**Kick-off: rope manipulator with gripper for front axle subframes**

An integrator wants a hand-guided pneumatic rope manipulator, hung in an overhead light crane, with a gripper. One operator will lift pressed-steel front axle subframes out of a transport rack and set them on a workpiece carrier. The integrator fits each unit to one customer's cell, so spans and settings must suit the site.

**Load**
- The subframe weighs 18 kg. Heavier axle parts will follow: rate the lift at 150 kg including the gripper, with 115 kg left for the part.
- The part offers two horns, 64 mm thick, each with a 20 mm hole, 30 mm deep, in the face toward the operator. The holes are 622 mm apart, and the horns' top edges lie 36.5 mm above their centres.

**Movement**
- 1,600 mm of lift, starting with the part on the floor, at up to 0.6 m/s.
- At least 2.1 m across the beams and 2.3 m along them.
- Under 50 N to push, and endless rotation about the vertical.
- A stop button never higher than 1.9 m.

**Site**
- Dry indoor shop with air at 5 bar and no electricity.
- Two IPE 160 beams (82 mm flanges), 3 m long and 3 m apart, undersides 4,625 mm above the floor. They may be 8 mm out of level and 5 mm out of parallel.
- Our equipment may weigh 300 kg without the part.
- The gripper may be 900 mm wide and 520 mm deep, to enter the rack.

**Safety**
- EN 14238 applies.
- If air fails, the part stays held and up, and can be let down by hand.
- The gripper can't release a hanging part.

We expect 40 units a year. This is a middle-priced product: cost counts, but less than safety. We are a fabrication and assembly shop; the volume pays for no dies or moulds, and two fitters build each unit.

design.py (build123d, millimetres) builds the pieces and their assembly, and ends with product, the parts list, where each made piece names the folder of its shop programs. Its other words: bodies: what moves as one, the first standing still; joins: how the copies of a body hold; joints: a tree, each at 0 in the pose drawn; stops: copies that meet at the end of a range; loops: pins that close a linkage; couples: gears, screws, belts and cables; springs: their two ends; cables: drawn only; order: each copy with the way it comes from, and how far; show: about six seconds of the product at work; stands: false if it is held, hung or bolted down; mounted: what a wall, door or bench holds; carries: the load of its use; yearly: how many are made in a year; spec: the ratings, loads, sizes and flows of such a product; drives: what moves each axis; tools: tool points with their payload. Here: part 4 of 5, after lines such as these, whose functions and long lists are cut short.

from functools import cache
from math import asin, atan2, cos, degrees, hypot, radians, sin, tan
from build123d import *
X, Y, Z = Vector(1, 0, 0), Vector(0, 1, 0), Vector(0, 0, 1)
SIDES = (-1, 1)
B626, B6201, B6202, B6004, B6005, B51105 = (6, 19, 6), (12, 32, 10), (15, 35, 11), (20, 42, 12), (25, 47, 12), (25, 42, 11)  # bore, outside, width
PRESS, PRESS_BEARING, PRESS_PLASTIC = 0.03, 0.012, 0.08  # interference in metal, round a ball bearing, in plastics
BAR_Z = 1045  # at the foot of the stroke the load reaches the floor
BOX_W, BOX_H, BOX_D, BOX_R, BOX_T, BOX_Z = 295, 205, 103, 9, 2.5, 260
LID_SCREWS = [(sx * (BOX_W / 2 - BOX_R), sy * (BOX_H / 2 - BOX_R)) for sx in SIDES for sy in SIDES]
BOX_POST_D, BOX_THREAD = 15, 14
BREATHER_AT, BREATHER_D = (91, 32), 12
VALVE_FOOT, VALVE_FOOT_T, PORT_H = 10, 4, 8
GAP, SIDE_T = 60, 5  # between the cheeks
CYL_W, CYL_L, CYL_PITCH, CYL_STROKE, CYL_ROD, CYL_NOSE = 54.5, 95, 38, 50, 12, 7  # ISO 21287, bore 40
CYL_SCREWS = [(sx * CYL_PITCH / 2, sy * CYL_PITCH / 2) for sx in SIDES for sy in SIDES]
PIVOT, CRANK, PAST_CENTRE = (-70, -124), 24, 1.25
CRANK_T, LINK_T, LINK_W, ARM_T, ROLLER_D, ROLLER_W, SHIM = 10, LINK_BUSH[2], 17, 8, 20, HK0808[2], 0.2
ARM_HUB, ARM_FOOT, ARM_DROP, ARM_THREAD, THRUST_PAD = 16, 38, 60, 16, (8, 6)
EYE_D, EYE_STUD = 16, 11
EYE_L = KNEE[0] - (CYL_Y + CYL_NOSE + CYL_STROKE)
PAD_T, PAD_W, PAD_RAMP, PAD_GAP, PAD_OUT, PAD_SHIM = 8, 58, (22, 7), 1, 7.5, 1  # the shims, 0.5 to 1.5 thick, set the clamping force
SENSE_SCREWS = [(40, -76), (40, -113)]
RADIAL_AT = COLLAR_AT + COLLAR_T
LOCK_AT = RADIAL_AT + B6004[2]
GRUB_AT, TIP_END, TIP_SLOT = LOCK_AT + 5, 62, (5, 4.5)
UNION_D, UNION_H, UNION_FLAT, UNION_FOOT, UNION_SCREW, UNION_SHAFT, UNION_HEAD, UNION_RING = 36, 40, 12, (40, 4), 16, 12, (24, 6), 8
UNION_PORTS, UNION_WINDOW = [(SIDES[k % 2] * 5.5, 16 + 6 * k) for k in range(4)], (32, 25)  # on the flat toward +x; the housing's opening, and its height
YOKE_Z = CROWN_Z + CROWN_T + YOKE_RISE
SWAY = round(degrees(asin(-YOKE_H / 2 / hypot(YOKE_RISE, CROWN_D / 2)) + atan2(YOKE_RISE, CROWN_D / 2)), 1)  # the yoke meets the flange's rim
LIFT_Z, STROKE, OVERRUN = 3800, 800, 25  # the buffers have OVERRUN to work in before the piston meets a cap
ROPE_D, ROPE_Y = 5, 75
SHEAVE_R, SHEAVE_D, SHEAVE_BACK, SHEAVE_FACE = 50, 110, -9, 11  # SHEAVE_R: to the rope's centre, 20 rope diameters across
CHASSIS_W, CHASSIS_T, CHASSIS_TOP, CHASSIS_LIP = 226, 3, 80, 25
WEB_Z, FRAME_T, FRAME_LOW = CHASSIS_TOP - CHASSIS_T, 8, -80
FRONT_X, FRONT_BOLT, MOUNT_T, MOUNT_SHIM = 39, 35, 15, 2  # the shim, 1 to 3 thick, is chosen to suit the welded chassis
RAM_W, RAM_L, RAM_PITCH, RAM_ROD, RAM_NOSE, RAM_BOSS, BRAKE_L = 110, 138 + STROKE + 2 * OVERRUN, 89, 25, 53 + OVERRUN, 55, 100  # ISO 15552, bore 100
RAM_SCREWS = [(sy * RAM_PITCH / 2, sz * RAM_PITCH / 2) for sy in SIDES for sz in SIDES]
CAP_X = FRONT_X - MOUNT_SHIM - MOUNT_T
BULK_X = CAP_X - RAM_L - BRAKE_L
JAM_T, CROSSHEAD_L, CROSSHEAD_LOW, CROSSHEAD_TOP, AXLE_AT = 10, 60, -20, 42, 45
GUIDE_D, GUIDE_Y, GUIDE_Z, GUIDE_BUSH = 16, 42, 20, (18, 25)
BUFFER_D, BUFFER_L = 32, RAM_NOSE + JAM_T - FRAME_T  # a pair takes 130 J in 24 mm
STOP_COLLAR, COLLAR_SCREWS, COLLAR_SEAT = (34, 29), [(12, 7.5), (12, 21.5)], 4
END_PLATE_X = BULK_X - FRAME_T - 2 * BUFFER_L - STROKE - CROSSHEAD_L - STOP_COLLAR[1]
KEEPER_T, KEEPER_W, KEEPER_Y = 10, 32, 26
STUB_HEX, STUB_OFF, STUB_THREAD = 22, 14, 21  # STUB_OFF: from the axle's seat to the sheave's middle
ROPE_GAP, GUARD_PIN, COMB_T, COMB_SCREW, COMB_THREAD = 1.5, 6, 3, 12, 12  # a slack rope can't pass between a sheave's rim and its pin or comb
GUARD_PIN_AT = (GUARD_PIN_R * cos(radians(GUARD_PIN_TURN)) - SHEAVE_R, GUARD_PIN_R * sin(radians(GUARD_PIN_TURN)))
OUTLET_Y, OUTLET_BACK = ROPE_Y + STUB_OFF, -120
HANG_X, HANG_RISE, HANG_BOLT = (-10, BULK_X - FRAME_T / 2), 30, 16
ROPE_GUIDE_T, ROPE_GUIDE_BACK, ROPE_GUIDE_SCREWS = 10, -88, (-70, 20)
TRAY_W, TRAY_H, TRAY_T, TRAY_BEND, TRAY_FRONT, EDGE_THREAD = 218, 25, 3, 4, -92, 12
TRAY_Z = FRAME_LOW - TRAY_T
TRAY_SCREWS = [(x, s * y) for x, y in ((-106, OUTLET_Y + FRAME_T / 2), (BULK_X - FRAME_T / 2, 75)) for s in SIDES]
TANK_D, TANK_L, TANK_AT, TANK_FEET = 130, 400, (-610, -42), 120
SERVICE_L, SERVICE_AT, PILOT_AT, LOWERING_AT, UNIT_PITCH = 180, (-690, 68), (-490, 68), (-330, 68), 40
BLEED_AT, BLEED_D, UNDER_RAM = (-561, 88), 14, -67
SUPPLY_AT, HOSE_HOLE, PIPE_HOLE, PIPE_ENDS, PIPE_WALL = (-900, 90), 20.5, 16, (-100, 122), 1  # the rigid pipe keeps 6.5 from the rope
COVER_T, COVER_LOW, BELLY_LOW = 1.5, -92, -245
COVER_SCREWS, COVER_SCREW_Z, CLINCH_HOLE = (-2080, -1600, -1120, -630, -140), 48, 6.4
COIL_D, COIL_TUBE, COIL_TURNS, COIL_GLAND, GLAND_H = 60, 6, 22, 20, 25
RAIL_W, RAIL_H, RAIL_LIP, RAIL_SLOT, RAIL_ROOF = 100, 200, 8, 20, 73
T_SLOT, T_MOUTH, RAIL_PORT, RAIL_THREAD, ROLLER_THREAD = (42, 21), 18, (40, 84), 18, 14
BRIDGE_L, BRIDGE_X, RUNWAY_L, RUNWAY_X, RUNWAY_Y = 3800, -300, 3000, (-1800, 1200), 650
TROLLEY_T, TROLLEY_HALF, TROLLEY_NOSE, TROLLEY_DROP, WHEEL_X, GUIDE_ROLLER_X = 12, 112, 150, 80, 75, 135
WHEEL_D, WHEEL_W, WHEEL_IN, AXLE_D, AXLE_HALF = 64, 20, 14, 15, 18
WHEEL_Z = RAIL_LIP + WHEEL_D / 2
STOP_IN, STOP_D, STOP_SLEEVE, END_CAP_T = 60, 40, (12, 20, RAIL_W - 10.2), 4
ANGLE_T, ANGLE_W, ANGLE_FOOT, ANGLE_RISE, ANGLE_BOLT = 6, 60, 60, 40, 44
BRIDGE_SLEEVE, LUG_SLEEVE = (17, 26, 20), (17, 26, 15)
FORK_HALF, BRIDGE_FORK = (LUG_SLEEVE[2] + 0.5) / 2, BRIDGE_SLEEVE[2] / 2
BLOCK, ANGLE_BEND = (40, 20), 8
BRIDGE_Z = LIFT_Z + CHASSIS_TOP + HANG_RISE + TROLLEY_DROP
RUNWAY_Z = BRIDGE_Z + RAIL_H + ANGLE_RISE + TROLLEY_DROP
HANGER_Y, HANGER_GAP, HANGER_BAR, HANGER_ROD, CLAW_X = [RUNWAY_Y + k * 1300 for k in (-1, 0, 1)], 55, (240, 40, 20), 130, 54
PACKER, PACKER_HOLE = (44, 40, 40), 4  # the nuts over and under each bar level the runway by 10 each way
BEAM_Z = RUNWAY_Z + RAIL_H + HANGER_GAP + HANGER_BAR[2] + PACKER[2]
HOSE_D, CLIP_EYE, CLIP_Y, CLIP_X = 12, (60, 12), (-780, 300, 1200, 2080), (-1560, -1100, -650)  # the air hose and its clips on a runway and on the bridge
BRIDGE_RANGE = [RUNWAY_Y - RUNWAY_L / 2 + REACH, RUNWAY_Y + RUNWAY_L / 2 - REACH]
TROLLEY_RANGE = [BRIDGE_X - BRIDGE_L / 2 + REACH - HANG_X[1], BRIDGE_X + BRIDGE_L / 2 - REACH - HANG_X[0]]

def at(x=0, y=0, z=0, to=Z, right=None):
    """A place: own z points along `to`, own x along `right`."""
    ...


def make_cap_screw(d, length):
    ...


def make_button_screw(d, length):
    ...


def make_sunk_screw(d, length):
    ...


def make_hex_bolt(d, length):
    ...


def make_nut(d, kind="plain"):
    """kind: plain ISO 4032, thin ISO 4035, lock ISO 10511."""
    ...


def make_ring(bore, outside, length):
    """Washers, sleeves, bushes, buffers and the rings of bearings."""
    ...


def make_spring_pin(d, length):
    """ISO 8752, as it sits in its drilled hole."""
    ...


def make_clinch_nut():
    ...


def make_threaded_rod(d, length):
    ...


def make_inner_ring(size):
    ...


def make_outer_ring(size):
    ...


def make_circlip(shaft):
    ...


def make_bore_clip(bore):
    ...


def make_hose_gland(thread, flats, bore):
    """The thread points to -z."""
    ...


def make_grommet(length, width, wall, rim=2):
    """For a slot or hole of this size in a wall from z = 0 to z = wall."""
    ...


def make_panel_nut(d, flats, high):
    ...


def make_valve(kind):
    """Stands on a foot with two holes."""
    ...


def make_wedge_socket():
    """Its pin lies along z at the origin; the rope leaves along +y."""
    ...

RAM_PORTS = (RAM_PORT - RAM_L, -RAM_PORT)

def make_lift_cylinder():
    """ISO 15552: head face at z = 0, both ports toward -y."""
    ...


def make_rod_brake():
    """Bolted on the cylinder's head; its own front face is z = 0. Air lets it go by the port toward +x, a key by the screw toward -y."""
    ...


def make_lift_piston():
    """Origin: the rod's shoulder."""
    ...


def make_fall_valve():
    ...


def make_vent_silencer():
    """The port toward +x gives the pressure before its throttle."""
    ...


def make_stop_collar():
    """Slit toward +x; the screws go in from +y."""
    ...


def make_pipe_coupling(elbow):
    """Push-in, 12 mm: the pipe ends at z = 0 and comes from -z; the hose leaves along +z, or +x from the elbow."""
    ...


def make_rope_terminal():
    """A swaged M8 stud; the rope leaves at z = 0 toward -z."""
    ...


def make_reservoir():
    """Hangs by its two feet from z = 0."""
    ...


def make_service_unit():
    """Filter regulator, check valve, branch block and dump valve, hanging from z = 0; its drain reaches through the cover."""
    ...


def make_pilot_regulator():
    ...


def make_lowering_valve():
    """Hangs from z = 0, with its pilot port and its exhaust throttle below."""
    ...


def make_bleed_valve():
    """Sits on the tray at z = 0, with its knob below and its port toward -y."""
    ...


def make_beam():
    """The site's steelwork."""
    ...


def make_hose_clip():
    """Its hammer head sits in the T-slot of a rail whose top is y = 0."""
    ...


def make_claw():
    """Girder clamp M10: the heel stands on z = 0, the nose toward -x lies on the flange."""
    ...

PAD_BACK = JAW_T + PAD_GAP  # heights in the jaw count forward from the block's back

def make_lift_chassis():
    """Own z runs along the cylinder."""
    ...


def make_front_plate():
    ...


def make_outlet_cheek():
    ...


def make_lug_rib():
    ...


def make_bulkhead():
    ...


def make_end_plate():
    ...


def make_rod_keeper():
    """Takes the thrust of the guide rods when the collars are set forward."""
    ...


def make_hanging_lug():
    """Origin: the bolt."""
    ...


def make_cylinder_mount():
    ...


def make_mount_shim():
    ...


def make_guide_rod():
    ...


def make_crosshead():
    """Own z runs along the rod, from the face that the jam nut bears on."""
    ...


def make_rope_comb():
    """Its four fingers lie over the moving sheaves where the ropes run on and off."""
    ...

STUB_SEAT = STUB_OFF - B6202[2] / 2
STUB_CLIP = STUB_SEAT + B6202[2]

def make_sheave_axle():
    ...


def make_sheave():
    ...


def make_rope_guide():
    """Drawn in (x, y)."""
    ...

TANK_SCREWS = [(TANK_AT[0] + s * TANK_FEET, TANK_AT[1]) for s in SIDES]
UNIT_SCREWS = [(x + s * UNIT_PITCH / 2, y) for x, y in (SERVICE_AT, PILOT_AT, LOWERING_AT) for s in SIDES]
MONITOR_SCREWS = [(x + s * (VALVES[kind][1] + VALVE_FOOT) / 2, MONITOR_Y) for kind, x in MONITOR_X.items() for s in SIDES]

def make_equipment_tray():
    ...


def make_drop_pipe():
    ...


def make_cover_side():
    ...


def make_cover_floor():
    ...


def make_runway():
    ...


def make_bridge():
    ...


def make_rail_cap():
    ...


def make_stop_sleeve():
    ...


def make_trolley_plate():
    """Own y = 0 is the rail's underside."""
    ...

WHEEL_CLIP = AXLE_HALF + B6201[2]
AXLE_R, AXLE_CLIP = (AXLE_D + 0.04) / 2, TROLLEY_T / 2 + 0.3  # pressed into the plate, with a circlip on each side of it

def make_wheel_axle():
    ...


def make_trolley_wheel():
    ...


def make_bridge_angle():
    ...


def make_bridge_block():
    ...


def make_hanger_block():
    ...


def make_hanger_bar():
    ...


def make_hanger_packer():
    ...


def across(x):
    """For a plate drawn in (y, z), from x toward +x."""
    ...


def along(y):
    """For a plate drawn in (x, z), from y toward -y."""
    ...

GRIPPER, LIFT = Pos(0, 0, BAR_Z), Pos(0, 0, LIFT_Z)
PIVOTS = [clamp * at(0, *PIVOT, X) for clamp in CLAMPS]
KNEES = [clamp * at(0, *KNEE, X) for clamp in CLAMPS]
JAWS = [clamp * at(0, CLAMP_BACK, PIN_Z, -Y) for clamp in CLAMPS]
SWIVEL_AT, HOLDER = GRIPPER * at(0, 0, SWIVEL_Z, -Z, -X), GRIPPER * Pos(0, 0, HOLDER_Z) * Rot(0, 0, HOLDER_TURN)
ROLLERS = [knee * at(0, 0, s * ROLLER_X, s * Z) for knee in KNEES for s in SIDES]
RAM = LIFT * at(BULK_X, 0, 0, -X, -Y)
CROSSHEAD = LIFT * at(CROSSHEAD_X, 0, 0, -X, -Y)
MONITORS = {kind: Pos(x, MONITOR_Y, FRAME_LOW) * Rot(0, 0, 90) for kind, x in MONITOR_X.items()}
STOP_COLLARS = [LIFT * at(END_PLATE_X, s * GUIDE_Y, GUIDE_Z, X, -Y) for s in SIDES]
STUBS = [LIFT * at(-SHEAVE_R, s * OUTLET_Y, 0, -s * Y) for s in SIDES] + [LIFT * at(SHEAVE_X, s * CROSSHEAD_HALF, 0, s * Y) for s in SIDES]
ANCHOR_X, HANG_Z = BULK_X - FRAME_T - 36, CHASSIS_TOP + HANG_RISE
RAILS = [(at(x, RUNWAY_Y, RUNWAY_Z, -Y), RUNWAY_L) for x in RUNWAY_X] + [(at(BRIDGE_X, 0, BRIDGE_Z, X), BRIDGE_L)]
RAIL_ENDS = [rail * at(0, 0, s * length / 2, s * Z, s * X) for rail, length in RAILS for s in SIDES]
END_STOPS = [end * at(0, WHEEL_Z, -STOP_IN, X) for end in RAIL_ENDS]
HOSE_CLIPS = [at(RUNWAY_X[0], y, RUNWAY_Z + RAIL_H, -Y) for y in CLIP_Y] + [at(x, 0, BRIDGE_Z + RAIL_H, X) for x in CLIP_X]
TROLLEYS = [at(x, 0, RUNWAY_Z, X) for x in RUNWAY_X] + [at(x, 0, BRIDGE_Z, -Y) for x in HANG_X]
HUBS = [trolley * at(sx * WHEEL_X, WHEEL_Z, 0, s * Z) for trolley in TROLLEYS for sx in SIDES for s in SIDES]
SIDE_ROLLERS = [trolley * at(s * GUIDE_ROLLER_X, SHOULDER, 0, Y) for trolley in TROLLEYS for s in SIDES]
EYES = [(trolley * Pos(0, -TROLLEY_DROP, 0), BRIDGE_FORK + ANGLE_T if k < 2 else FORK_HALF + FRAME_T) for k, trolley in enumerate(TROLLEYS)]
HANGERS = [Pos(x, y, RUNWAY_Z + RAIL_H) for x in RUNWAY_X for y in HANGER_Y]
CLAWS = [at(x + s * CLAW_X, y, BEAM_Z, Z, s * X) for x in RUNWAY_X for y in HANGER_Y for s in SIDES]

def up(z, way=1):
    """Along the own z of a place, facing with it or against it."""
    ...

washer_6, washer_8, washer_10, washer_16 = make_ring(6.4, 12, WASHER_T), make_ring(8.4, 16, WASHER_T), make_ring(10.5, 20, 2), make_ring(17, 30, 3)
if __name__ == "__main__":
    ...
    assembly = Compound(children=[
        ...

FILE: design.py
        *[GRIPPER * at(0, s * ROPE_Y, YOKE_Z, X) * make_wedge_socket() for s in SIDES],  # Wedge socket

        LIFT * across(0) * make_lift_chassis(),  # Lift chassis-1
        LIFT * across(FRONT_X) * make_front_plate(),  # Front plate-1
        *[LIFT * along(y) * make_outlet_cheek() for y in (-OUTLET_Y, OUTLET_Y + FRAME_T)],  # Outlet cheek
        LIFT * across(HANG_X[0] - FRAME_T / 2) * make_lug_rib(),  # Lug rib-1
        LIFT * across(BULK_X - FRAME_T) * make_bulkhead(),  # Bulkhead-1
        LIFT * across(END_PLATE_X - FRAME_T) * make_end_plate(),  # End plate-1
        *[LIFT * at(x, y, HANG_Z, -Y) * make_hanging_lug() for x in HANG_X for y in (-FORK_HALF, FORK_HALF + FRAME_T)],  # Hanging lug
        RAM * up(-BRAKE_L) * make_lift_cylinder(),  # Lift cylinder-1
        RAM * make_rod_brake(),  # Rod brake-1
        RAM * up(RAM_NOSE) * make_lift_piston(),  # Lift piston-1
        LIFT * across(CAP_X) * make_cylinder_mount(),  # Cylinder mount-1
        *[LIFT * at(CAP_X + MOUNT_T, y, z, X) * make_sunk_screw(10, 30) for y, z in RAM_SCREWS],  # Mount screw
        LIFT * across(CAP_X + MOUNT_T) * make_mount_shim(),  # Mount shim-1
        *[LIFT * at(FRONT_X + FRAME_T, 0, s * FRONT_BOLT, X) * washer_10 for s in SIDES],  # Front washer
        *[LIFT * at(FRONT_X + FRAME_T + 2, 0, s * FRONT_BOLT, X) * make_hex_bolt(10, 25) for s in SIDES],  # Front bolt
        *[RAM * Pos(x, y, FRAME_T) * make_cap_screw(10, 25) for x, y in RAM_SCREWS],  # Head screw
        LIFT * up(-RAM_W / 2, -1) * make_fall_valve(),  # Fall valve-1
        RAM * at(0, -RAM_W / 2, RAM_PORTS[1] - BRAKE_L, -Y) * make_vent_silencer(),  # Vent silencer-1
        CROSSHEAD * up(-JAM_T) * make_nut(20, "thin"),  # Rod nut-1
        CROSSHEAD * make_crosshead(),  # Crosshead-1
        CROSSHEAD * up(CROSSHEAD_L) * make_rope_comb(),  # Rope comb-1
        *[CROSSHEAD * Pos(s * COMB_SCREW, 0, CROSSHEAD_L + COMB_T) * make_button_screw(6, 12) for s in SIDES],  # Comb screw
        *[LIFT * at(GUARD_PIN_AT[0], s * (OUTLET_Y + FRAME_T), GUARD_PIN_AT[1], -s * Y) * make_spring_pin(GUARD_PIN, 32) for s in SIDES],  # Rope guard pin
        *[CROSSHEAD * Pos(s * GUIDE_Y, GUIDE_Z, z) * make_ring(GUIDE_D + 0.1, GUIDE_BUSH[0] + PRESS_PLASTIC, GUIDE_BUSH[1]) for s in SIDES for z in (0, CROSSHEAD_L - GUIDE_BUSH[1])],  # Guide bush
        *[LIFT * at(BULK_X - 0.25, s * GUIDE_Y, GUIDE_Z, -X) * make_guide_rod() for s in SIDES],  # Guide rod
        *[LIFT * at(x, s * GUIDE_Y, GUIDE_Z, X) * make_ring(GUIDE_D - 0.2, BUFFER_D, BUFFER_L) for x in (BULK_X - FRAME_T - BUFFER_L, END_PLATE_X + STOP_COLLAR[1]) for s in SIDES],  # Stroke buffer
        *[collar * make_stop_collar() for collar in STOP_COLLARS],  # Stop collar
        *[collar * at(x, COLLAR_SEAT, z, Y) * make_cap_screw(5, 16) for collar in STOP_COLLARS for x, z in COLLAR_SCREWS],  # Collar screw
        LIFT * at(END_PLATE_X - FRAME_T, 0, GUIDE_Z, -X) * make_rod_keeper(),  # Rod keeper-1
        *[LIFT * at(END_PLATE_X - FRAME_T - KEEPER_T, s * KEEPER_Y, GUIDE_Z, -X) * make_button_screw(6, 16) for s in SIDES],  # Keeper screw
        *[stub * make_sheave_axle() for stub in STUBS],  # Sheave axle
        *[stub * up(-FRAME_T, -1) * make_nut(12) for stub in STUBS[:2]],  # Axle nut
        *[stub * up(STUB_SEAT) * make_inner_ring(B6202) for stub in STUBS],  # Sheave inner ring
        *[stub * up(STUB_SEAT) * make_outer_ring(B6202) for stub in STUBS],  # Sheave outer ring
        *[stub * up(STUB_CLIP) * make_circlip(15) for stub in STUBS],  # Sheave circlip
        *[stub * up(STUB_OFF) * make_sheave() for stub in STUBS],  # Sheave
        *[stub * up(STUB_CLIP) * make_bore_clip(B6202[1]) for stub in STUBS],  # Sheave bore clip
        *[LIFT * at(ANCHOR_X, s * ROPE_Y, -SHEAVE_R, X) * make_rope_terminal() for s in SIDES],  # Rope terminal
        *[LIFT * at(x, s * ROPE_Y, -SHEAVE_R, way) * make_nut(8) for s in SIDES for x, way in ((BULK_X, X), (BULK_X - FRAME_T, -X))],  # Terminal nut
        LIFT * up(FRAME_LOW - ROPE_GUIDE_T) * make_rope_guide(),  # Rope guide-1
        *[LIFT * at(x, s * (OUTLET_Y + FRAME_T / 2), FRAME_LOW - ROPE_GUIDE_T, -Z) * make_button_screw(4, 20) for x in ROPE_GUIDE_SCREWS for s in SIDES],  # Rope guide screw
        *[LIFT * at(-COIL_D / 2, s * ROPE_Y, FRAME_LOW - ROPE_GUIDE_T, -Z) * make_hose_gland(COIL_GLAND, 24, 13.5) for s in SIDES],  # Coil gland
        LIFT * across(0) * make_equipment_tray(),  # Equipment tray-1

        *[LIFT * at(x, y, TRAY_Z, -Z) * make_cap_screw(4, 12) for x, y in TRAY_SCREWS],  # Tray screw
        LIFT * Pos(*TANK_AT, TRAY_Z) * make_reservoir(),  # Reservoir-1
        *[LIFT * Pos(x, y, FRAME_LOW) * make_cap_screw(8, 12) for x, y in TANK_SCREWS],  # Reservoir screw
        LIFT * Pos(*SERVICE_AT, TRAY_Z) * make_service_unit(),  # Service unit-1
        LIFT * Pos(*PILOT_AT, TRAY_Z) * make_pilot_regulator(),  # Pilot regulator-1
        LIFT * Pos(*LOWERING_AT, TRAY_Z) * make_lowering_valve(),  # Lowering valve-1
        *[LIFT * Pos(x, y, FRAME_LOW) * make_cap_screw(6, 12) for x, y in UNIT_SCREWS],  # Unit screw
        LIFT * MONITORS["set down"] * make_valve("set down"),  # Set down valve-1
        LIFT * MONITORS["run"] * make_valve("run"),  # Run valve-1
        LIFT * MONITORS["speed"] * make_valve("speed"),  # Speed valve-1
        *[LIFT * Pos(x, y, FRAME_LOW + VALVE_FOOT_T) * make_button_screw(4, 16) for x, y in MONITOR_SCREWS],  # Monitor screw
        *[LIFT * at(x, y, TRAY_Z, -Z) * make_nut(4, "lock") for x, y in MONITOR_SCREWS],  # Monitor nut
        LIFT * Pos(*BLEED_AT, FRAME_LOW) * make_bleed_valve(),  # Bleed valve-1
        LIFT * at(*BLEED_AT, TRAY_Z, -Z) * make_panel_nut(BLEED_D, 17, 4),  # Bleed valve nut-1
        LIFT * Pos(*SUPPLY_AT, 0) * make_drop_pipe(),  # Drop pipe-1
        LIFT * Pos(*SUPPLY_AT, PIPE_ENDS[1]) * make_pipe_coupling(False),  # Pipe coupling-1
        LIFT * at(*SUPPLY_AT, PIPE_ENDS[0], -Z) * make_pipe_coupling(True),  # Pipe elbow-1
        LIFT * Pos(*SUPPLY_AT, TRAY_Z) * make_grommet(PIPE_HOLE, PIPE_HOLE, TRAY_T, 2.5),  # Hose grommet-1
        LIFT * Pos(*SUPPLY_AT, CHASSIS_TOP) * make_hose_gland(20, 24, HOSE_D - PRESS_PLASTIC),  # Supply gland-1
        LIFT * at(*SUPPLY_AT, WEB_Z, -Z) * make_panel_nut(20, 24, 5),  # Supply gland nut-1
        *[LIFT * at(x, s * (CHASSIS_W / 2 - CHASSIS_T), COVER_SCREW_Z, -s * Y) * make_clinch_nut() for s in SIDES for x in COVER_SCREWS],  # Cover nut
        LIFT * along(0) * make_cover_floor(),  # Cover floor-1
        *[LIFT * along(y) * make_cover_side() for y in (-CHASSIS_W / 2, CHASSIS_W / 2 + COVER_T)],  # Cover side
        *[LIFT * at(x, s * (CHASSIS_W / 2 + COVER_T), COVER_SCREW_Z, s * Y) * make_button_screw(5, 8) for s in SIDES for x in COVER_SCREWS],  # Cover screw

        *[trolley * up(-TROLLEY_T / 2) * make_trolley_plate() for trolley in TROLLEYS],  # Trolley plate
        *[trolley * Pos(s * WHEEL_X, WHEEL_Z, 0) * make_wheel_axle() for trolley in TROLLEYS for s in SIDES],  # Wheel axle
        *[hub * up(AXLE_CLIP) * make_circlip(15) for hub in HUBS],  # Axle circlip
        *[hub * up(WHEEL_IN) * make_trolley_wheel() for hub in HUBS],  # Trolley wheel
        *[hub * up(AXLE_HALF) * make_inner_ring(B6201) for hub in HUBS],  # Wheel inner ring
        *[hub * up(AXLE_HALF) * make_outer_ring(B6201) for hub in HUBS],  # Wheel outer ring
        *[hub * up(WHEEL_CLIP) * make_circlip(12) for hub in HUBS],  # Wheel circlip
        *[hub * up(WHEEL_CLIP) * make_bore_clip(B6201[1]) for hub in HUBS],  # Wheel bore clip
        *[place * make_ring(6, 10, 2) for place in SIDE_ROLLERS],  # Roller spacer
        *[place * up(2) * make_ring(*B626) for place in SIDE_ROLLERS],  # Side roller
        *[place * up(2 + B626[2]) * make_cap_screw(6, 20) for place in SIDE_ROLLERS],  # Roller screw
        *[eye * up(-BRIDGE_SLEEVE[2] / 2) * make_ring(*BRIDGE_SLEEVE) for eye, _ in EYES[:2]],  # Bridge sleeve
        *[eye * up(-LUG_SLEEVE[2] / 2) * make_ring(*LUG_SLEEVE) for eye, _ in EYES[2:]],  # Lug sleeve
        *[eye * up(-half, -1) * make_hex_bolt(HANG_BOLT, 55) for eye, half in EYES],  # Eye bolt
        *[eye * up(half) * make_nut(HANG_BOLT, "lock") for eye, half in EYES],  # Eye nut
        *[rail * make_runway() for rail, _ in RAILS[:2]],  # Runway
        RAILS[2][0] * make_bridge(),  # Bridge-1
        *[end * make_rail_cap() for end in RAIL_ENDS],  # Rail cap
        *[end * Pos(s * RAIL_PORT[0], RAIL_PORT[1], END_CAP_T) * make_button_screw(6, 20) for end in RAIL_ENDS for s in SIDES],  # Rail cap screw
        *[stop * up(-STOP_SLEEVE[2] / 2) * make_stop_sleeve() for stop in END_STOPS],  # Stop sleeve
        *[stop * up(-STOP_D) * make_ring(STOP_SLEEVE[1] - 0.5, STOP_D, 2 * STOP_D) for stop in END_STOPS],  # End buffer
        *[stop * up(s * RAIL_W / 2, s) * washer_10 for stop in END_STOPS for s in SIDES],  # End washer
        *[stop * up(RAIL_W / 2 + 2) * make_hex_bolt(10, 120) for stop in END_STOPS],  # End bolt
        *[stop * up(-RAIL_W / 2 - 2, -1) * make_nut(10, "lock") for stop in END_STOPS],  # End bolt nut
        *[place * make_hose_clip() for place in HOSE_CLIPS],  # Hose clip
        *[Pos(x, 0, BRIDGE_Z + RAIL_H - RAIL_LIP) * make_bridge_block() for x in RUNWAY_X],  # Bridge block
        *[at(x, 0, BRIDGE_Z + RAIL_H, -s * Y, s * X) * make_bridge_angle() for x in RUNWAY_X for s in SIDES],  # Bridge angle
        *[Pos(x + s * ANGLE_BOLT, 0, BRIDGE_Z + RAIL_H + ANGLE_T) * make_cap_screw(12, 30) for x in RUNWAY_X for s in SIDES],  # Angle screw
        *[hanger * at(0, 0, -RAIL_LIP, Z, Y) * make_hanger_block() for hanger in HANGERS],  # Hanger block
        *[hanger * up(z) * washer_16 for hanger in HANGERS for z in (0, HANGER_GAP + HANGER_BAR[2])],  # Hanger washer
        *[hanger * up(z, way) * make_nut(16) for hanger in HANGERS for z, way in ((3, 1), (HANGER_GAP, -1), (HANGER_GAP + HANGER_BAR[2] + 3, 1))],  # Hanger nut
        *[hanger * up(HANGER_ROD - RAIL_LIP - BLOCK[1] + 1) * make_threaded_rod(16, HANGER_ROD) for hanger in HANGERS],  # Hanger rod
        *[hanger * up(HANGER_GAP + HANGER_BAR[2]) * make_hanger_bar() for hanger in HANGERS],  # Hanger bar
        *[claw * Pos(-PACKER_HOLE, 0, 0) * make_hanger_packer() for claw in CLAWS],  # Hanger packer
        *[claw * make_claw() for claw in CLAWS],  # Claw
        *[claw * up(20) * make_hex_bolt(10, 100) for claw in CLAWS],  # Claw bolt
        *[claw * up(-PACKER[2] - HANGER_BAR[2], -1) * make_nut(10, "lock") for claw in CLAWS],  # Claw nut
        *[at(x, RUNWAY_Y, BEAM_Z, -Y) * make_beam() for x in RUNWAY_X],  # Beam
    ])


# ======== The product

ORANGE, RED, GREY, ZINC, ALU = "#ee7812 paint", "#c01a20 paint", "#d2d0c4 paint", "zinc steel", "anodised aluminium"
S235, S355, AL6061, AL5052, POM = "mild steel S235", "structural steel S355", "aluminium 6061-T6", "aluminium 5052-H32", "acetal (POM)"
CRMO = "alloy steel 42CrMo4"


def male(d, pitch, start, end):
    return {"male": True, "d": d, "pitch": pitch, "from": list(start), "to": list(end)}


def female(d, pitch, start, end):
    return {**male(d, pitch, start, end), "male": False}


def on_z(kind, d, pitch, z0, z1, spots=((0, 0),)):
    return [kind(d, pitch, (x, y, z0), (x, y, z1)) for x, y in spots]


def made(count, material, finish, **more):
    return count, {"material": material, "finish": finish, **more}


def standard(count, name, **more):
    bright = {"finish": ZINC} if name.startswith(("ISO", "TAPPING", "ROD")) else {}
    return count, {"bought": name, **bright, **more}


def unit(count, name, material, finish, grams, **more):
    return count, {"bought": name, "material": material, "finish": finish, "grams": grams, **more}


def circlip(count, size, grams):
    return unit(count, f"circlip {size}", "spring steel", "blackened steel", grams, flexible=True)


def shoulder_screws(count):
    return unit(count, "shoulder screw ISO 7379 10 x 70, 12.9", "steel", "blackened steel", 58, threads=on_z(male, 8, 1.25, -70, -83))


def valve(count, name, finish, grams):
    return unit(count, name, "aluminium", finish, grams)


CLAMP_CYLINDER = "pneumatic compact cylinder ISO 21287, bore 40, stroke 50, with two pneumatic proximity switches and silencer"
LIFT_CYLINDER = "low-friction pneumatic cylinder ISO 15552, bore 100, stroke 850, cushioned, with a spring-applied rod brake (6 kN both ways, hand release)"
ROTARY_UNION = "low-torque rotary union for air, 5 passages, gap sealed, 0.1 N m"
PANEL_GAUGE, THRUST_BEARING = "panel pressure gauge 63 mm, 0 to 10 bar", "thrust ball bearing 51105"
UNIT_THREADS = on_z(female, 6, 1, 0, -12, [(s * UNIT_PITCH / 2, 0) for s in SIDES])
PARTS = {
    "Crossbar": made(1, S235, ORANGE), "Post plate": made(2, S235, ORANGE), "Upper post": made(1, S235, ORANGE), "Lower post": made(1, S235, ORANGE),
    "Post foot": made(1, S235, ORANGE), "Post stub": made(1, S235, ORANGE), "Handle plate": made(2, S235, ORANGE), "Box strap": made(2, S235, ORANGE),
    "Head cheek": made(2, S235, ORANGE), "Head plate": made(1, S235, ORANGE), "Head strip": made(1, S235, ORANGE), "Gland tab": made(1, S235, ORANGE),
    "Bar cap": unit(2, "ribbed tube insert 40 x 40", "LDPE", "black plastic", 9),
    "Bar dowel": unit(2, "spring pin ISO 8752 6 x 50", "spring steel", "blackened steel", 7), "Bar washer": standard(24, "ISO7089 M6"), "Bar screw": standard(12, "ISO4762 M6x65"), "Bar nut": standard(12, "ISO7040 M6"),
    "Lead clip": unit(2, "self-adhesive clip for two 8 mm leads", "PA6", "black plastic", 4),

    "Cross tube": made(2, AL6061, ALU), "Tube shell": made(13, AL6061, ALU), "Tube base": made(5, AL6061, ALU),
    "Tube plug": unit(4, "ribbed tube insert 30 mm", "LDPE", "black plastic", 4),
    "Middle screw": standard(8, "ISO4762 M6x55"), "Middle washer": standard(8, "ISO7089 M6"), "Middle nut": standard(8, "ISO7040 M6"),
    "End screw": standard(8, "ISO4762 M6x30"), "Bracket screw": standard(8, "ISO4762 M6x16"),
    "Upper left bracket": made(1, AL6061, ALU), "Lower left bracket": made(1, AL6061, ALU), "Right bracket": made(2, AL6061, ALU),
    "Slot grommet": unit(4, "oval rubber grommet for a 41 x 16 slot", "rubber", "black rubber", 3),
    "Handle": made(4, "aluminium 6061-T4", "black paint"), "Handle screw": standard(8, "ISO7380 M6x16"),
    "Button pod": made(4, "PA12", "black plastic"), "Pod screw": standard(8, "TAPPING 3.5x13"),
    "Push button": unit(4, "pneumatic 3/2 push-button valve, 22 mm, 4 mm push-in", "plastic", "green plastic", 45, threads=on_z(male, 22, 1.5, 0, -12)),
    "Button nut": unit(4, "panel nut M22 x 1.5", "PA6", "black plastic", 2, threads=on_z(female, 22, 1.5, 0, 5)),
    "Stop fitting": unit(3, "bulkhead push-in fitting M22 x 1.5", "plastic", "#3f7fc0 plastic", 10, threads=on_z(male, 22, 1.5, 0, -12)),
    "Stop fitting nut": unit(3, "panel nut M22 x 1.5", "PA6", "black plastic", 2, threads=on_z(female, 22, 1.5, 0, 5)),
    "Stop pod": made(3, "PA12", "yellow plastic"), "Stop pod screw": standard(12, "TAPPING 3.5x13"),
    "Stop button": unit(3, "latching mushroom head 40 mm for a 22 mm hole", "plastic", "red plastic", 30, threads=on_z(male, 22, 1.5, 0, -12)),
    "Stop valve": unit(3, "pneumatic 3/2 stop valve with ring nut, 4 mm push-in", "plastic", "#3f7fc0 plastic", 15, threads=on_z(female, 22, 1.5, 0, 9.5)),
    "Stop leg": made(1, AL5052, ALU), "Leg clamp screw": standard(2, "ISO4762 M6x30"), "Leg screw": standard(2, "ISO4762 M6x16"),

    "Box body": unit(1, "die-cast aluminium enclosure 295 x 205 x 115, base, holes cut to order", "aluminium", GREY, 1260, threads=on_z(female, 5, 0.8, BOX_D, BOX_D - BOX_THREAD, LID_SCREWS)),
    "Box lid": unit(1, "die-cast aluminium enclosure 295 x 205 x 115, lid with gasket", "aluminium", GREY, 590),
    "Lid screw": standard(4, "ISO4762 M5x16", finish="blackened steel"), "Plate spacer": unit(4, "spacer sleeve 6.4 x 12 x 3", "steel", ZINC, 2),
    "Valve plate": made(1, AL6061, "aluminium"), "Box screw": standard(4, "ISO4762 M6x16"),
    "Balance regulator": valve(2, "pneumatic precision regulator G1/8, 0.1 to 8 bar", "dark grey plastic", 150),
    "Load selector": valve(1, "air-piloted 3/2 valve G1/8", ALU, 110), "Manifold": valve(1, "air distributor block G1/8", ALU, 90),
    "Two hand block": valve(1, "pneumatic two-hand control block G1/8", "#3f7fc0 plastic", 300), "Logic block": valve(1, "pneumatic logic block (AND, OR, NOT, memory, throttle), 4 mm push-in", "black plastic", 90),
    "Clamp valve": valve(1, "air-piloted 5/3 valve G1/8, spring-centred to exhaust", ALU, 140), "Valve screw": standard(14, "ISO7380 M4x10"),
    "Gauge": unit(1, PANEL_GAUGE, "steel", "blackened steel", 110, threads=on_z(male, 56, 1, 0, -14)), "Gauge dial": unit(1, PANEL_GAUGE, "aluminium", "white paint", 10),
    "Gauge nut": unit(1, "ring nut M56 x 1", "PA6", "black plastic", 7, threads=on_z(female, 56, 1, 0, 6)),
    "Elbow": unit(1, "conduit elbow M40 x 1.5 with a tail of hose", "PA6", "black plastic", 130, threads=on_z(male, 40, 1.5, 0, 12)),
    "Elbow nut": unit(1, "gland lock nut M40 x 1.5", "PA6", "black plastic", 5, threads=on_z(female, 40, 1.5, 0, 7)),
    "Inlet grommet": unit(1, "rubber grommet for a 24 mm hole", "rubber", "black rubber", 2),
    "Breather": unit(1, "enclosure breather M12 x 1.5", "PA6", "#c8c6ba plastic", 3, threads=on_z(male, BREATHER_D, 1.5, 0, -9)),
    "Breather nut": unit(1, "gland lock nut M12 x 1.5", "PA6", "black plastic", 1, threads=on_z(female, BREATHER_D, 1.5, 0, 5)),
    "Conduit gland": unit(1, "straight conduit fitting M25 x 1.5", "PA6", "#9a9c98 plastic", 14, threads=on_z(male, 25, 1.5, 0, -21)),
    "Gland nut": unit(1, "gland lock nut M25 x 1.5", "PA6", "black plastic", 4, threads=on_z(female, 25, 1.5, 0, 9)),
    "Conduit": unit(1, "corrugated conduit 22 mm", "PA6", "#8f8d84 plastic", 40, flexible=True),

    "Carrier cap": made(2, S235, ZINC), "Carrier plate": made(2, S235, ZINC), "Clamp cheek": made(4, S355, ZINC), "Cylinder flange": made(2, S235, ZINC),
    "Clamp cylinder": unit(2, CLAMP_CYLINDER, "aluminium", ALU, 480, threads=on_z(female, 6, 1, 0, -16, CYL_SCREWS) + on_z(female, 6, 1, -CYL_L, 16 - CYL_L, CYL_SCREWS)),
    "Clamp piston": unit(2, CLAMP_CYLINDER, "steel", "chrome", 110, threads=on_z(female, 8, 1.25, CYL_NOSE + CYL_STROKE, CYL_NOSE + CYL_STROKE - 14)),
    "Closed sensor": unit(2, CLAMP_CYLINDER, "plastic", "black plastic", 20), "Open sensor": unit(2, CLAMP_CYLINDER, "plastic", "white plastic", 15), "Silencer": unit(2, CLAMP_CYLINDER, "bronze", "brass", 10),
    "Cylinder screw": standard(8, "ISO7380 M6x20"),
    "Pivot shaft": made(2, CRMO, "steel"), "Pivot bush": unit(4, "PTFE-lined plain bush ISO 3547 10 x 12 x 15", "steel", "steel", 4),
    "Pivot screw": shoulder_screws(2), "Pivot washer": standard(2, "ISO7089 M8"), "Pivot nut": standard(2, "ISO7040 M8"),
    "Crank": made(2, CRMO, "blackened steel"), "Shaft spacer": made(4, POM, "black plastic"), "Clamp arm": made(4, S355, "blackened steel", threads=[female(5, 0.8, (ARM_FOOT, -ARM_DROP, ARM_T / 2), (ARM_FOOT - ARM_THREAD, -ARM_DROP, ARM_T / 2))]),
    "Thrust screw": unit(4, "ball-ended thrust screw M5 x 16 with pad", "steel", "blackened steel", 4, threads=on_z(male, 5, 0.8, -THRUST_PAD[1], -THRUST_PAD[1] - ARM_THREAD)),
    "Crank pin": made(2, CRMO, "blackened steel"), "Crank clip": standard(4, "DIN6799 6"), "Toggle link": made(4, S355, "blackened steel"),
    "Link bush": unit(8, "PTFE-lined plain bush ISO 3547 8 x 10 x 5", "steel", "steel", 1),
    "Rod eye": made(2, CRMO, "blackened steel", threads=on_z(male, 8, 1.25, -EYE_L - 2.5, -EYE_L - EYE_STUD)),
    "Knee pin": made(2, "bearing steel 100Cr6", "steel"), "Toggle roller": made(4, "bearing steel 100Cr6", "steel"), "Knee clip": standard(4, "DIN6799 6"),
    "Needle bearing": unit(4, "full-complement drawn-cup needle roller bearing HN 0808, 8 x 12 x 8, greased", "steel", "steel", 3),
    "Roller track": made(2, CRMO, "blackened steel"), "Lead in shoe": made(4, POM, "black plastic"),
    "Track screw": shoulder_screws(4), "Track washer": standard(4, "ISO7089 M8"), "Track nut": standard(4, "ISO7040 M8"),
    "Cheek screw": standard(4, "ISO4762 M6x80"), "Cheek nut": standard(4, "ISO7040 M6"), "Arm stop": standard(4, "ISO4017 M6x12"), "Arm stop nut": standard(4, "ISO7040 M6"),
    "Horn guide": made(2, "PA12", "black plastic"), "Horn guide screw": standard(4, "ISO7380 M5x16"),
    "Jaw block": made(2, AL6061, ALU), "Jaw shim": made(4, "stainless steel 304", "stainless steel"), "Disc springs": unit(2, "stack of 6 disc springs DIN 2093 A 31.5", "spring steel", "blackened steel", 47),
    "Jaw pad": made(2, POM, "black plastic"), "Pad screw": standard(4, "ISO10642 M5x50"), "Pad sleeve": made(4, "free-cutting steel 11SMnPb30", ZINC), "Pad spring": made(4, "spring steel", "blackened steel"),
    "Pad washer": standard(4, "ISO7089 M5"), "Pad nut": standard(4, "ISO7040 M5"),
    "Locating pin": made(2, CRMO, "blackened steel"), "Pin washer": standard(2, "ISO7089 M8"), "Pin nut": standard(2, "ISO7040 M8"),
    "Part valve": unit(2, "pneumatic 3/2 plunger valve with AND element (part present)", "aluminium", ALU, 140,
                       threads=[female(4, 0.7, (GAP / 2, y, z), (GAP / 2 - 10, y, z)) for y, z in SENSE_SCREWS]), "Part valve screw": standard(4, "ISO4762 M4x12"),
    "Cylinder guard": made(2, S235, ZINC), "Bumper": made(2, POM, "#4a4543 plastic"), "Guard screw": standard(4, "ISO7380 M6x12"), "Bumper screw": standard(4, "ISO10642 M6x20"),
    "Subframe": unit(1, "front axle subframe, pressed steel (the load)", "steel", "black paint", 18000, prop=True),

    "Swivel foot": made(1, S355, ZINC), "Trim bolt": standard(2, "ISO4017 M8x30"), "Trim washer": standard(2, "ISO7089 M8"), "Trim nut": standard(2, "ISO7040 M8"),
    "Swivel stud": made(1, CRMO, "nickel"), "Foot nut": standard(2, "ISO4035 M24x1.5"), "Disc screw": standard(3, "ISO10642 M6x25"),
    "Port plug": unit(1, "sealing plug DIN 906 M10 x 1", "steel", "blackened steel", 3, threads=on_z(male, 10, 1, 0, -7)),
    "Port fitting": unit(1, "push-in fitting M10 x 1 for 6 mm tube", "brass", "nickel", 12, threads=on_z(male, 10, 1, 0, -7)),
    "Signal fitting": unit(4, "push-in fitting M5 for 4 mm tube", "brass", "nickel", 4, threads=on_z(male, 5, 0.8, 0, -5)),
    "Union body": unit(1, ROTARY_UNION, "aluminium", ALU, 120, threads=[female(5, 0.8, (UNION_FLAT, y, z), (UNION_FLAT - 6, y, z)) for y, z in UNION_PORTS]),
    "Tip seal": standard(1, "ORING 10.5x2"), "Union screw": standard(2, "ISO4762 M4x10"),
    "Swivel housing": made(1, "aluminium 7075-T6", ALU), "Conduit holder": made(1, "PA12", "black plastic"), "Holder screw": standard(2, "ISO7380 M4x12"),
    "Upper outer ring": standard(1, "BEARING 6005"), "Thrust seat": unit(1, THRUST_BEARING, "steel", "steel", 22), "Swivel outer ring": standard(1, "BEARING 6004"),
    "Swivel spindle": made(1, CRMO, "nickel"), "Union shaft": unit(1, ROTARY_UNION, "stainless steel", "stainless steel", 55), "Upper inner ring": standard(1, "BEARING 6005"),
    "Thrust race": unit(1, THRUST_BEARING, "steel", "steel", 37), "Thrust collar": made(1, CRMO, "blackened steel"), "Swivel inner ring": standard(1, "BEARING 6004"),
    "Shaft nut": unit(1, "shaft nut KMK 4, M20 x 1, locked by its grub screw", "steel", "steel", 30, threads=[*on_z(female, 20, 1, 0, 9.5), female(5, 0.8, (16, 0, GRUB_AT - LOCK_AT), (10, 0, GRUB_AT - LOCK_AT))]),
    "Grub screw": standard(1, "ISO4026 M5x5"),
    "Swivel flange": made(1, S235, RED), "Yoke lug": made(2, S235, RED), "Flange screw": standard(4, "ISO4762 M6x20"),
    "Yoke": made(1, S355, RED), "Yoke pin": made(3, CRMO, ZINC), "Yoke clip": standard(3, "DIN6799 9"),
    "Wedge socket": unit(2, "wedge socket EN 13411-7 for 5 mm rope", "steel", ZINC, 280),

    "Lift chassis": made(1, S235, RED), "Front plate": made(1, S235, RED), "Outlet cheek": made(2, S235, RED), "Lug rib": made(1, S235, RED), "Bulkhead": made(1, S235, RED), "End plate": made(1, S235, RED), "Hanging lug": made(4, S235, RED),
    "Lift cylinder": unit(1, LIFT_CYLINDER, "aluminium", ALU, 8600, threads=on_z(female, 10, 1.5, -RAM_L, 20 - RAM_L, RAM_SCREWS)
                          + [female(21, 1.814, (0, -RAM_W / 2, z), (0, 14 - RAM_W / 2, z)) for z in RAM_PORTS]),
    "Rod brake": unit(1, LIFT_CYLINDER, "aluminium", "dark grey paint", 3600, threads=on_z(female, 10, 1.5, 0, -20, RAM_SCREWS)),
    "Lift piston": unit(1, LIFT_CYLINDER, "steel", "chrome", 4700, threads=on_z(male, 20, 1.5, 0, 40)),
    "Cylinder mount": made(1, S235, ZINC), "Mount screw": standard(4, "ISO10642 M10x30"), "Mount shim": made(1, "stainless steel 304", "stainless steel"),
    "Front washer": standard(2, "ISO7089 M10"), "Front bolt": standard(2, "ISO4017 M10x25"), "Head screw": standard(4, "ISO4762 M10x25"),
    "Fall valve": unit(1, "air-piloted 2/2 blocking valve G1/2, spring-shut and tight both ways, with flow fuse (anti-fall device)", "aluminium", ALU, 190, threads=on_z(male, 21, 1.814, 0, -12)),
    "Vent silencer": unit(1, "exhaust throttle with silencer and test port G1/2", "brass", "brass", 70, threads=on_z(male, 21, 1.814, 0, -10)),
    "Rope comb": made(1, S235, ZINC), "Comb screw": standard(2, "ISO7380 M6x12"), "Rope guard pin": unit(2, "spring pin ISO 8752 6 x 32", "spring steel", "blackened steel", 4.5),
    "Rod nut": standard(1, "ISO4035 M20x1.5"), "Crosshead": made(1, AL6061, ALU), "Guide bush": unit(4, "polymer plain bush 16 x 18 x 25", "acetal (POM)", "#d8c890 plastic", 2),
    "Guide rod": made(2, "hardened shaft steel", "steel"), "Stroke buffer": unit(4, "hollow polyurethane buffer 32 x 16 x 80, 90 Shore A", "polyurethane rubber", "#b03020 rubber", 58),
    "Stop collar": unit(2, "double-wide clamp collar 16 x 34 x 29", "steel", "blackened steel", 145,
                        threads=[female(5, 0.8, (x, -0.75, z), (x, -12, z)) for x, z in COLLAR_SCREWS]), "Collar screw": standard(4, "ISO4762 M5x16"),
    "Rod keeper": made(1, S355, ZINC), "Keeper screw": standard(2, "ISO7380 M6x16"),
    "Sheave axle": made(4, CRMO, "blackened steel", threads=on_z(male, 12, 1.75, -3, -STUB_THREAD)), "Axle nut": standard(2, "ISO4032 M12"),
    "Sheave inner ring": standard(4, "BEARING 6202"), "Sheave outer ring": standard(4, "BEARING 6202"),
    "Sheave circlip": circlip(4, "DIN 471 15 x 1", 0.7), "Sheave bore clip": circlip(4, "DIN 472 35 x 1.5", 3.5), "Sheave": made(4, "PA6", "#e6e0cc plastic"),
    "Rope terminal": unit(2, "swaged stud terminal M8 for 5 mm rope", "steel", ZINC, 30, threads=on_z(male, 8, 1.25, 85, 27)), "Terminal nut": standard(4, "ISO4032 M8"),
    "Rope guide": made(1, POM, "black plastic"), "Rope guide screw": standard(4, "ISO7380 M4x20"),
    "Coil gland": unit(2, "cable gland M20 x 1.5", "PA6", "black plastic", 10, threads=on_z(male, COIL_GLAND, 1.5, 0, -9)),
    "Equipment tray": made(1, AL5052, "aluminium"), "Tray screw": standard(4, "ISO4762 M4x12"),
    "Reservoir": unit(1, "air reservoir 5 l, 16 bar, with feet", "stainless steel", "stainless steel", 3100, threads=on_z(female, 8, 1.25, 0, -14, [(s * TANK_FEET, 0) for s in SIDES])),
    "Reservoir screw": standard(2, "ISO4762 M8x12"),
    "Service unit": unit(1, "air service unit G1/2: filter regulator, check valve, branch block, lockable dump valve", "aluminium", "dark grey plastic", 1450, threads=UNIT_THREADS),
    "Pilot regulator": unit(1, "pilot-operated precision regulator G1/2", "aluminium", ALU, 600, threads=UNIT_THREADS),
    "Lowering valve": unit(1, "air-piloted 3/2 valve G1/2, normally open, with exhaust throttle", "aluminium", ALU, 420, threads=UNIT_THREADS), "Unit screw": standard(6, "ISO4762 M6x12"),
    "Set down valve": valve(1, "adjustable pressure-sequence 3/2 valve, 0.5 to 2 bar, open below its setting", ALU, 120), "Run valve": valve(1, "adjustable pressure-sequence 3/2 valve, 2 to 8 bar, open above its setting", ALU, 120),
    "Speed valve": valve(1, "latching low-pressure amplifier 3/2 valve, vents at 0.1 to 0.5 bar", ALU, 120), "Monitor screw": standard(6, "ISO7380 M4x16"), "Monitor nut": standard(6, "ISO10511 M4"),
    "Bleed valve": unit(1, "hand needle valve for panel mounting, M14 x 1", "brass", "nickel", 90, threads=on_z(male, BLEED_D, 1, 0, -12)),
    "Bleed valve nut": unit(1, "panel nut M14 x 1", "brass", "nickel", 3, threads=on_z(female, BLEED_D, 1, 0, 4)),
    "Drop pipe": made(1, "stainless steel 304", "stainless steel"), "Pipe coupling": unit(1, "push-in coupling 12 mm", "plastic", "black plastic", 15), "Pipe elbow": unit(1, "push-in elbow 12 mm", "plastic", "black plastic", 20),
    "Hose grommet": unit(1, "rubber grommet for a 16 mm hole, bore 11", "rubber", "black rubber", 2),
    "Supply gland": unit(1, "cable gland M20 x 1.5", "PA6", "black plastic", 10, threads=on_z(male, 20, 1.5, 0, -9)),
    "Supply gland nut": unit(1, "gland lock nut M20 x 1.5", "PA6", "black plastic", 2, threads=on_z(female, 20, 1.5, 0, 5)), "Cover nut": standard(10, "CLINCH M5", finish=ZINC),
    "Cover floor": made(1, AL5052, "#c9cbcc paint"), "Cover side": made(2, AL5052, "#c9cbcc paint"), "Cover screw": standard(10, "ISO7380 M5x8"),

    "Trolley plate": made(4, AL6061, ALU), "Wheel axle": made(8, "steel C45", "blackened steel"), "Trolley wheel": made(16, "PA6", "#e6e0cc plastic"),
    "Wheel inner ring": standard(16, "BEARING 6201"), "Wheel outer ring": standard(16, "BEARING 6201"),
    "Axle circlip": circlip(16, "DIN 471 15 x 1", 0.7), "Wheel circlip": circlip(16, "DIN 471 12 x 1", 0.5), "Wheel bore clip": circlip(16, "DIN 472 32 x 1.2", 2.2),
    "Roller spacer": unit(8, "spacer sleeve 6 x 10 x 2", "steel", ZINC, 0.8), "Side roller": standard(8, "BEARING 626"), "Roller screw": standard(8, "ISO4762 M6x20"),  # the rollers' outer rings turn
    "Bridge sleeve": unit(2, "spacer sleeve 17 x 26 x 20", "steel", ZINC, 48), "Lug sleeve": unit(2, "spacer sleeve 17 x 26 x 15", "steel", ZINC, 36),
    "Eye bolt": standard(4, "ISO4017 M16x55"), "Eye nut": standard(4, "ISO7040 M16"),
    "Runway": made(2, "aluminium 6063-T6", ALU), "Bridge": made(1, "aluminium 6063-T6", ALU),  # the extrusion comes anodised
    "Rail cap": made(6, S235, "black paint"), "Rail cap screw": standard(12, "ISO7380 M6x20"),
    "Stop sleeve": made(6, S235, ZINC), "End buffer": unit(6, "hollow rubber buffer 40 x 20 x 80", "rubber", "black rubber", 85),
    "Hose clip": unit(7, "hammer-head hose clip 12 mm for an 18 mm T-slot", "PA6", "black plastic", 11), "End washer": standard(12, "ISO7089 M10"), "End bolt": standard(6, "ISO4017 M10x120"), "End bolt nut": standard(6, "ISO7040 M10"),
    "Bridge block": made(2, S235, ZINC), "Bridge angle": made(4, S235, "black paint"), "Angle screw": standard(4, "ISO4762 M12x30"),
    "Hanger block": made(6, S235, ZINC, threads=on_z(female, 16, 2, 0, -BLOCK[1])), "Hanger washer": standard(12, "ISO7089 M16"), "Hanger nut": standard(18, "ISO4032 M16"), "Hanger rod": standard(6, "ROD M16x130"),
    "Hanger bar": made(6, S235, ZINC), "Hanger packer": made(12, S235, ZINC), "Claw": unit(12, "girder clamp M10", "malleable iron", ZINC, 110), "Claw bolt": standard(12, "ISO4017 M10x100"), "Claw nut": standard(12, "ISO7040 M10"),
    "Beam": unit(2, "steel beam IPE 160, 3 m (the site's steelwork)", "steel", "#173f7a paint", 47400),
}


def every(*names):
    return [f"{name}-{k + 1}" for name in names for k in range(PARTS[name][0])]


def share(k, of, *names):
    """The copies that belong to the k-th of several like subassemblies."""
    return [copy for name in names for copy in every(name)[k * PARTS[name][0] // of:(k + 1) * PARTS[name][0] // of]]


def joined(how, firsts, seconds):
    """Each copy of the longer list to its own copy of the shorter one."""
    n = max(len(firsts), len(seconds))
    return [[firsts[k * len(firsts) // n], seconds[k * len(seconds) // n], how] for k in range(n)]


def place(location):
    return [round(v, 3) for v in location.position]


def way_of(location):
    return [round(v, 6) for v in location.z_axis.direction]


def between(first, last):
    names = list(PARTS)
    return names[names.index(first):names.index(last) + 1]


HANDS = ("left", "right")
PISTON_PARTS = ("Clamp piston", "Rod eye", "Knee pin", "Knee clip")
ARM_PARTS = ("Pivot shaft", "Pivot bush", "Crank", "Shaft spacer", "Clamp arm", "Thrust screw", "Crank pin", "Crank clip")
PAD_PARTS = ("Jaw pad", "Pad screw", "Pad sleeve", "Pad washer", "Pad nut")
TROLLEY_PARTS = ("Trolley plate", "Wheel axle", "Axle circlip", "Wheel inner ring", "Wheel circlip", "Roller spacer", "Side roller", "Roller screw", "Eye bolt", "Eye nut")
STOP_PARTS = ("Rail cap", "Rail cap screw", "Stop sleeve", "End buffer", "End washer", "End bolt", "End bolt nut")
STUB_PARTS = ("Sheave axle", "Sheave inner ring", "Sheave circlip")
RUNWAY_CLIPS, BRIDGE_CLIPS = every("Hose clip")[:len(CLIP_Y)], every("Hose clip")[len(CLIP_Y):]
BODIES = {
    "runways": every("Beam", "Runway"),
    "bridge": every("Bridge", "Bridge block", "Bridge angle", "Angle screw", "Bridge sleeve") + share(0, 2, *TROLLEY_PARTS) + share(2, 3, *STOP_PARTS) + BRIDGE_CLIPS,
    "crosshead": every("Lift piston", "Rod nut", "Crosshead", "Guide bush", "Rope comb", "Comb screw") + share(1, 2, *STUB_PARTS),
    **{f"wheel {k + 1}": share(k, 16, "Trolley wheel", "Wheel outer ring", "Wheel bore clip") for k in range(16)},
    **{f"sheave {k + 1}": share(k, 4, "Sheave", "Sheave outer ring", "Sheave bore clip") for k in range(4)},
    "yoke": every("Yoke", "Wedge socket") + ["Yoke pin-1", "Yoke pin-3", "Yoke clip-1", "Yoke clip-3"],
    "swivel head": every(*between("Swivel spindle", "Flange screw")) + ["Yoke pin-2", "Yoke clip-2"],
    **{f"{hand} piston": share(k, 2, *PISTON_PARTS) for k, hand in enumerate(HANDS)},
    **{f"{hand} arm": share(k, 2, *ARM_PARTS) for k, hand in enumerate(HANDS)},
    **{f"{hand} link": share(k, 2, "Toggle link", "Link bush") for k, hand in enumerate(HANDS)},
    **{f"roller {k + 1}": share(k, 4, "Toggle roller", "Needle bearing") for k in range(4)},
    "left pad": share(0, 2, *PAD_PARTS) + ["Subframe-1"],  # the load goes with the pads that push it off the pins
    "right pad": share(1, 2, *PAD_PARTS),
}
TAKEN = {copy for copies in BODIES.values() for copy in copies}
BODIES["lift unit"] = [c for c in every(*between("Lift chassis", "Cover screw"), *TROLLEY_PARTS, "Lug sleeve") if c not in TAKEN]
BODIES["gripper"] = [c for c in every(*between("Crossbar", "Swivel outer ring")) if c not in TAKEN]

# Welds are MAG fillets, TIG on the cover. Screws in tapped metal and all plain nuts are set with medium threadlocker; the crossbar's screws take 5 N m.
WELDS = [("Post plate-1", "Upper post-1"), ("Upper post-1", "Post stub-1"), ("Post stub-1", "Handle plate-1"), ("Post plate-2", "Lower post-1"), ("Lower post-1", "Post foot-1"),
         ("Post foot-1", "Handle plate-2"), ("Upper post-1", "Gland tab-1"), ("Lift chassis-1", "Front plate-1"), ("Lift chassis-1", "Bulkhead-1"), ("Lift chassis-1", "End plate-1"),
         ("Lift chassis-1", "Lug rib-1")]
JOINS = [[a, b, "weld"] for a, b in WELDS] + [join for how, first, second in (
    ("weld", "Upper post", "Box strap"), ("weld", "Upper post", "Head cheek"), ("weld", "Head cheek", "Head plate"), ("weld", "Head cheek", "Head strip"),
    ("weld", "Carrier plate", "Clamp cheek"), ("weld", "Clamp cheek", "Cylinder flange"), ("weld", "Swivel flange", "Yoke lug"), ("weld", "Lift chassis", "Outlet cheek"),
    ("weld", "Front plate", "Outlet cheek"), ("weld", "Lug rib", "Outlet cheek"), ("weld", "Lift chassis", "Hanging lug"), ("weld", "Cover floor", "Cover side"),
    ("press", "Crossbar", "Bar cap"), ("press", "Cross tube", "Tube plug"), ("press", "Conduit gland", "Conduit"), ("press", "Pivot shaft", "Pivot bush"), ("press", "Crosshead", "Guide bush"),
    ("press", "Trolley plate", "Wheel axle"), ("press", "Trolley wheel", "Wheel outer ring"), ("press", "Sheave", "Sheave outer ring"), ("press", "Swivel housing", "Swivel outer ring"),
    ("press", "Swivel housing", "Upper outer ring"), ("press", "Toggle link", "Link bush"), ("press", "Toggle roller", "Needle bearing"),
    ("press", "Drop pipe", "Pipe coupling"), ("press", "Drop pipe", "Pipe elbow"), ("press", "Outlet cheek", "Rope guard pin"), ("press", "Lift chassis", "Cover nut"), ("press", "Stop sleeve", "End buffer"),
    ("press", "Swivel housing", "Thrust seat"), ("clamp", "Guide rod", "Stop collar"), ("press", "Drop pipe", "Supply gland"), ("glue", "Lower post", "Lead clip"),
) for join in joined(how, every(first), every(second))]
JOINS += joined("press", ["Post plate-2"], every("Bar dowel")) + [join for k in range(3) for join in joined("clamp", every("Cross tube"), every("Tube shell")[4 * k:4 * k + 4])]
JOINS += joined("clamp", every("Cross tube"), every("Tube base")[:4]) + joined("clamp", ["Cross tube-2"], ["Tube shell-13", "Tube base-5"])
JOINS += joined("press", ["Runway-1"], RUNWAY_CLIPS) + joined("press", ["Bridge-1"], BRIDGE_CLIPS) + [join for k in range(2) for join in joined("press", every("Guide rod"), share(k, 2, "Stroke buffer"))]

OPEN, RELEASED = {f"{hand} clamp": CYL_STROKE for hand in HANDS}, {f"{hand} pad": PAD_OUT for hand in HANDS}
PLUMB_OPEN = {"sway": 0, **OPEN}

JOINTS = [
    {"name": "bridge", "type": "slide", "on": "runways", "moves": "bridge", "at": [RUNWAY_X[0], 0, RUNWAY_Z + WHEEL_Z], "axis": [0, 1, 0], "range": BRIDGE_RANGE},
    {"name": "trolley", "type": "slide", "on": "bridge", "moves": "lift unit", "at": [HANG_X[0], 0, BRIDGE_Z + WHEEL_Z], "axis": [1, 0, 0], "range": TROLLEY_RANGE},
    {"name": "ram", "type": "slide", "on": "lift unit", "moves": "crosshead", "at": [BULK_X, 0, LIFT_Z], "axis": [-1, 0, 0], "range": [0, STROKE]},
    {"name": "lift", "type": "cord", "on": "lift unit", "moves": "yoke", "at": [0, ROPE_Y, LIFT_Z], "axis": [0, 0, -1], "range": [-2 * STROKE, 0]},  # the ropes also swing as a pendulum
    {"name": "sway", "type": "hinge", "on": "yoke", "moves": "swivel head", "at": [0, 0, BAR_Z + YOKE_Z], "axis": [1, 0, 0], "range": [-SWAY, SWAY], "holds_by": "hand"},
    {"name": "swivel", "type": "hinge", "on": "swivel head", "moves": "gripper", "at": place(SWIVEL_AT * up(RADIAL_AT)), "axis": [0, 0, 1]},  # endless: no tube passes it by
    *[joint for hand, pivot, knee in zip(HANDS, PIVOTS, KNEES) for joint in (
        {"name": f"{hand} clamp", "type": "slide", "on": "gripper", "moves": f"{hand} piston", "at": place(knee), "axis": [0, -1, 0], "range": [0, CYL_STROKE]},
        {"name": f"{hand} arm", "type": "hinge", "on": "gripper", "moves": f"{hand} arm", "at": place(pivot), "axis": [-1, 0, 0]},
        {"name": f"{hand} link", "type": "hinge", "on": f"{hand} arm", "moves": f"{hand} link", "at": place(pivot * Pos(CRANK, 0, 0)), "axis": [1, 0, 0]})],
    *[{"name": f"roller {k + 1}", "type": "hinge", "on": f"{HANDS[k // 2]} piston", "moves": f"roller {k + 1}", "at": place(roller * up(ROLLER_W / 2)), "axis": [1, 0, 0]} for k, roller in enumerate(ROLLERS)],
    *[{"name": f"{hand} pad", "type": "slide", "on": "gripper", "moves": f"{hand} pad", "at": place(jaw * up(PAD_BACK)), "axis": [0, -1, 0], "range": [0, PAD_OUT], "after": after}
      for hand, jaw, after in zip(HANDS, JAWS, (PLUMB_OPEN, {**PLUMB_OPEN, "left pad": PAD_OUT}))],
    *[{"name": f"sheave {k + 1}", "type": "hinge", "on": "crosshead" if k > 1 else "lift unit", "moves": f"sheave {k + 1}", "at": place(stub * up(STUB_OFF)), "axis": [0, 1, 0]} for k, stub in enumerate(STUBS)],
    *[{"name": f"wheel {k + 1}", "type": "hinge", "on": "lift unit" if k > 7 else "bridge", "moves": f"wheel {k + 1}", "at": place(hub * up(AXLE_HALF + 5)), "axis": [0, 1, 0] if k > 7 else [-1, 0, 0]} for k, hub in enumerate(HUBS)],
]
COUPLES = [{"follows": "lift", "drive": "ram", "ratio": -2, "cable": True}]
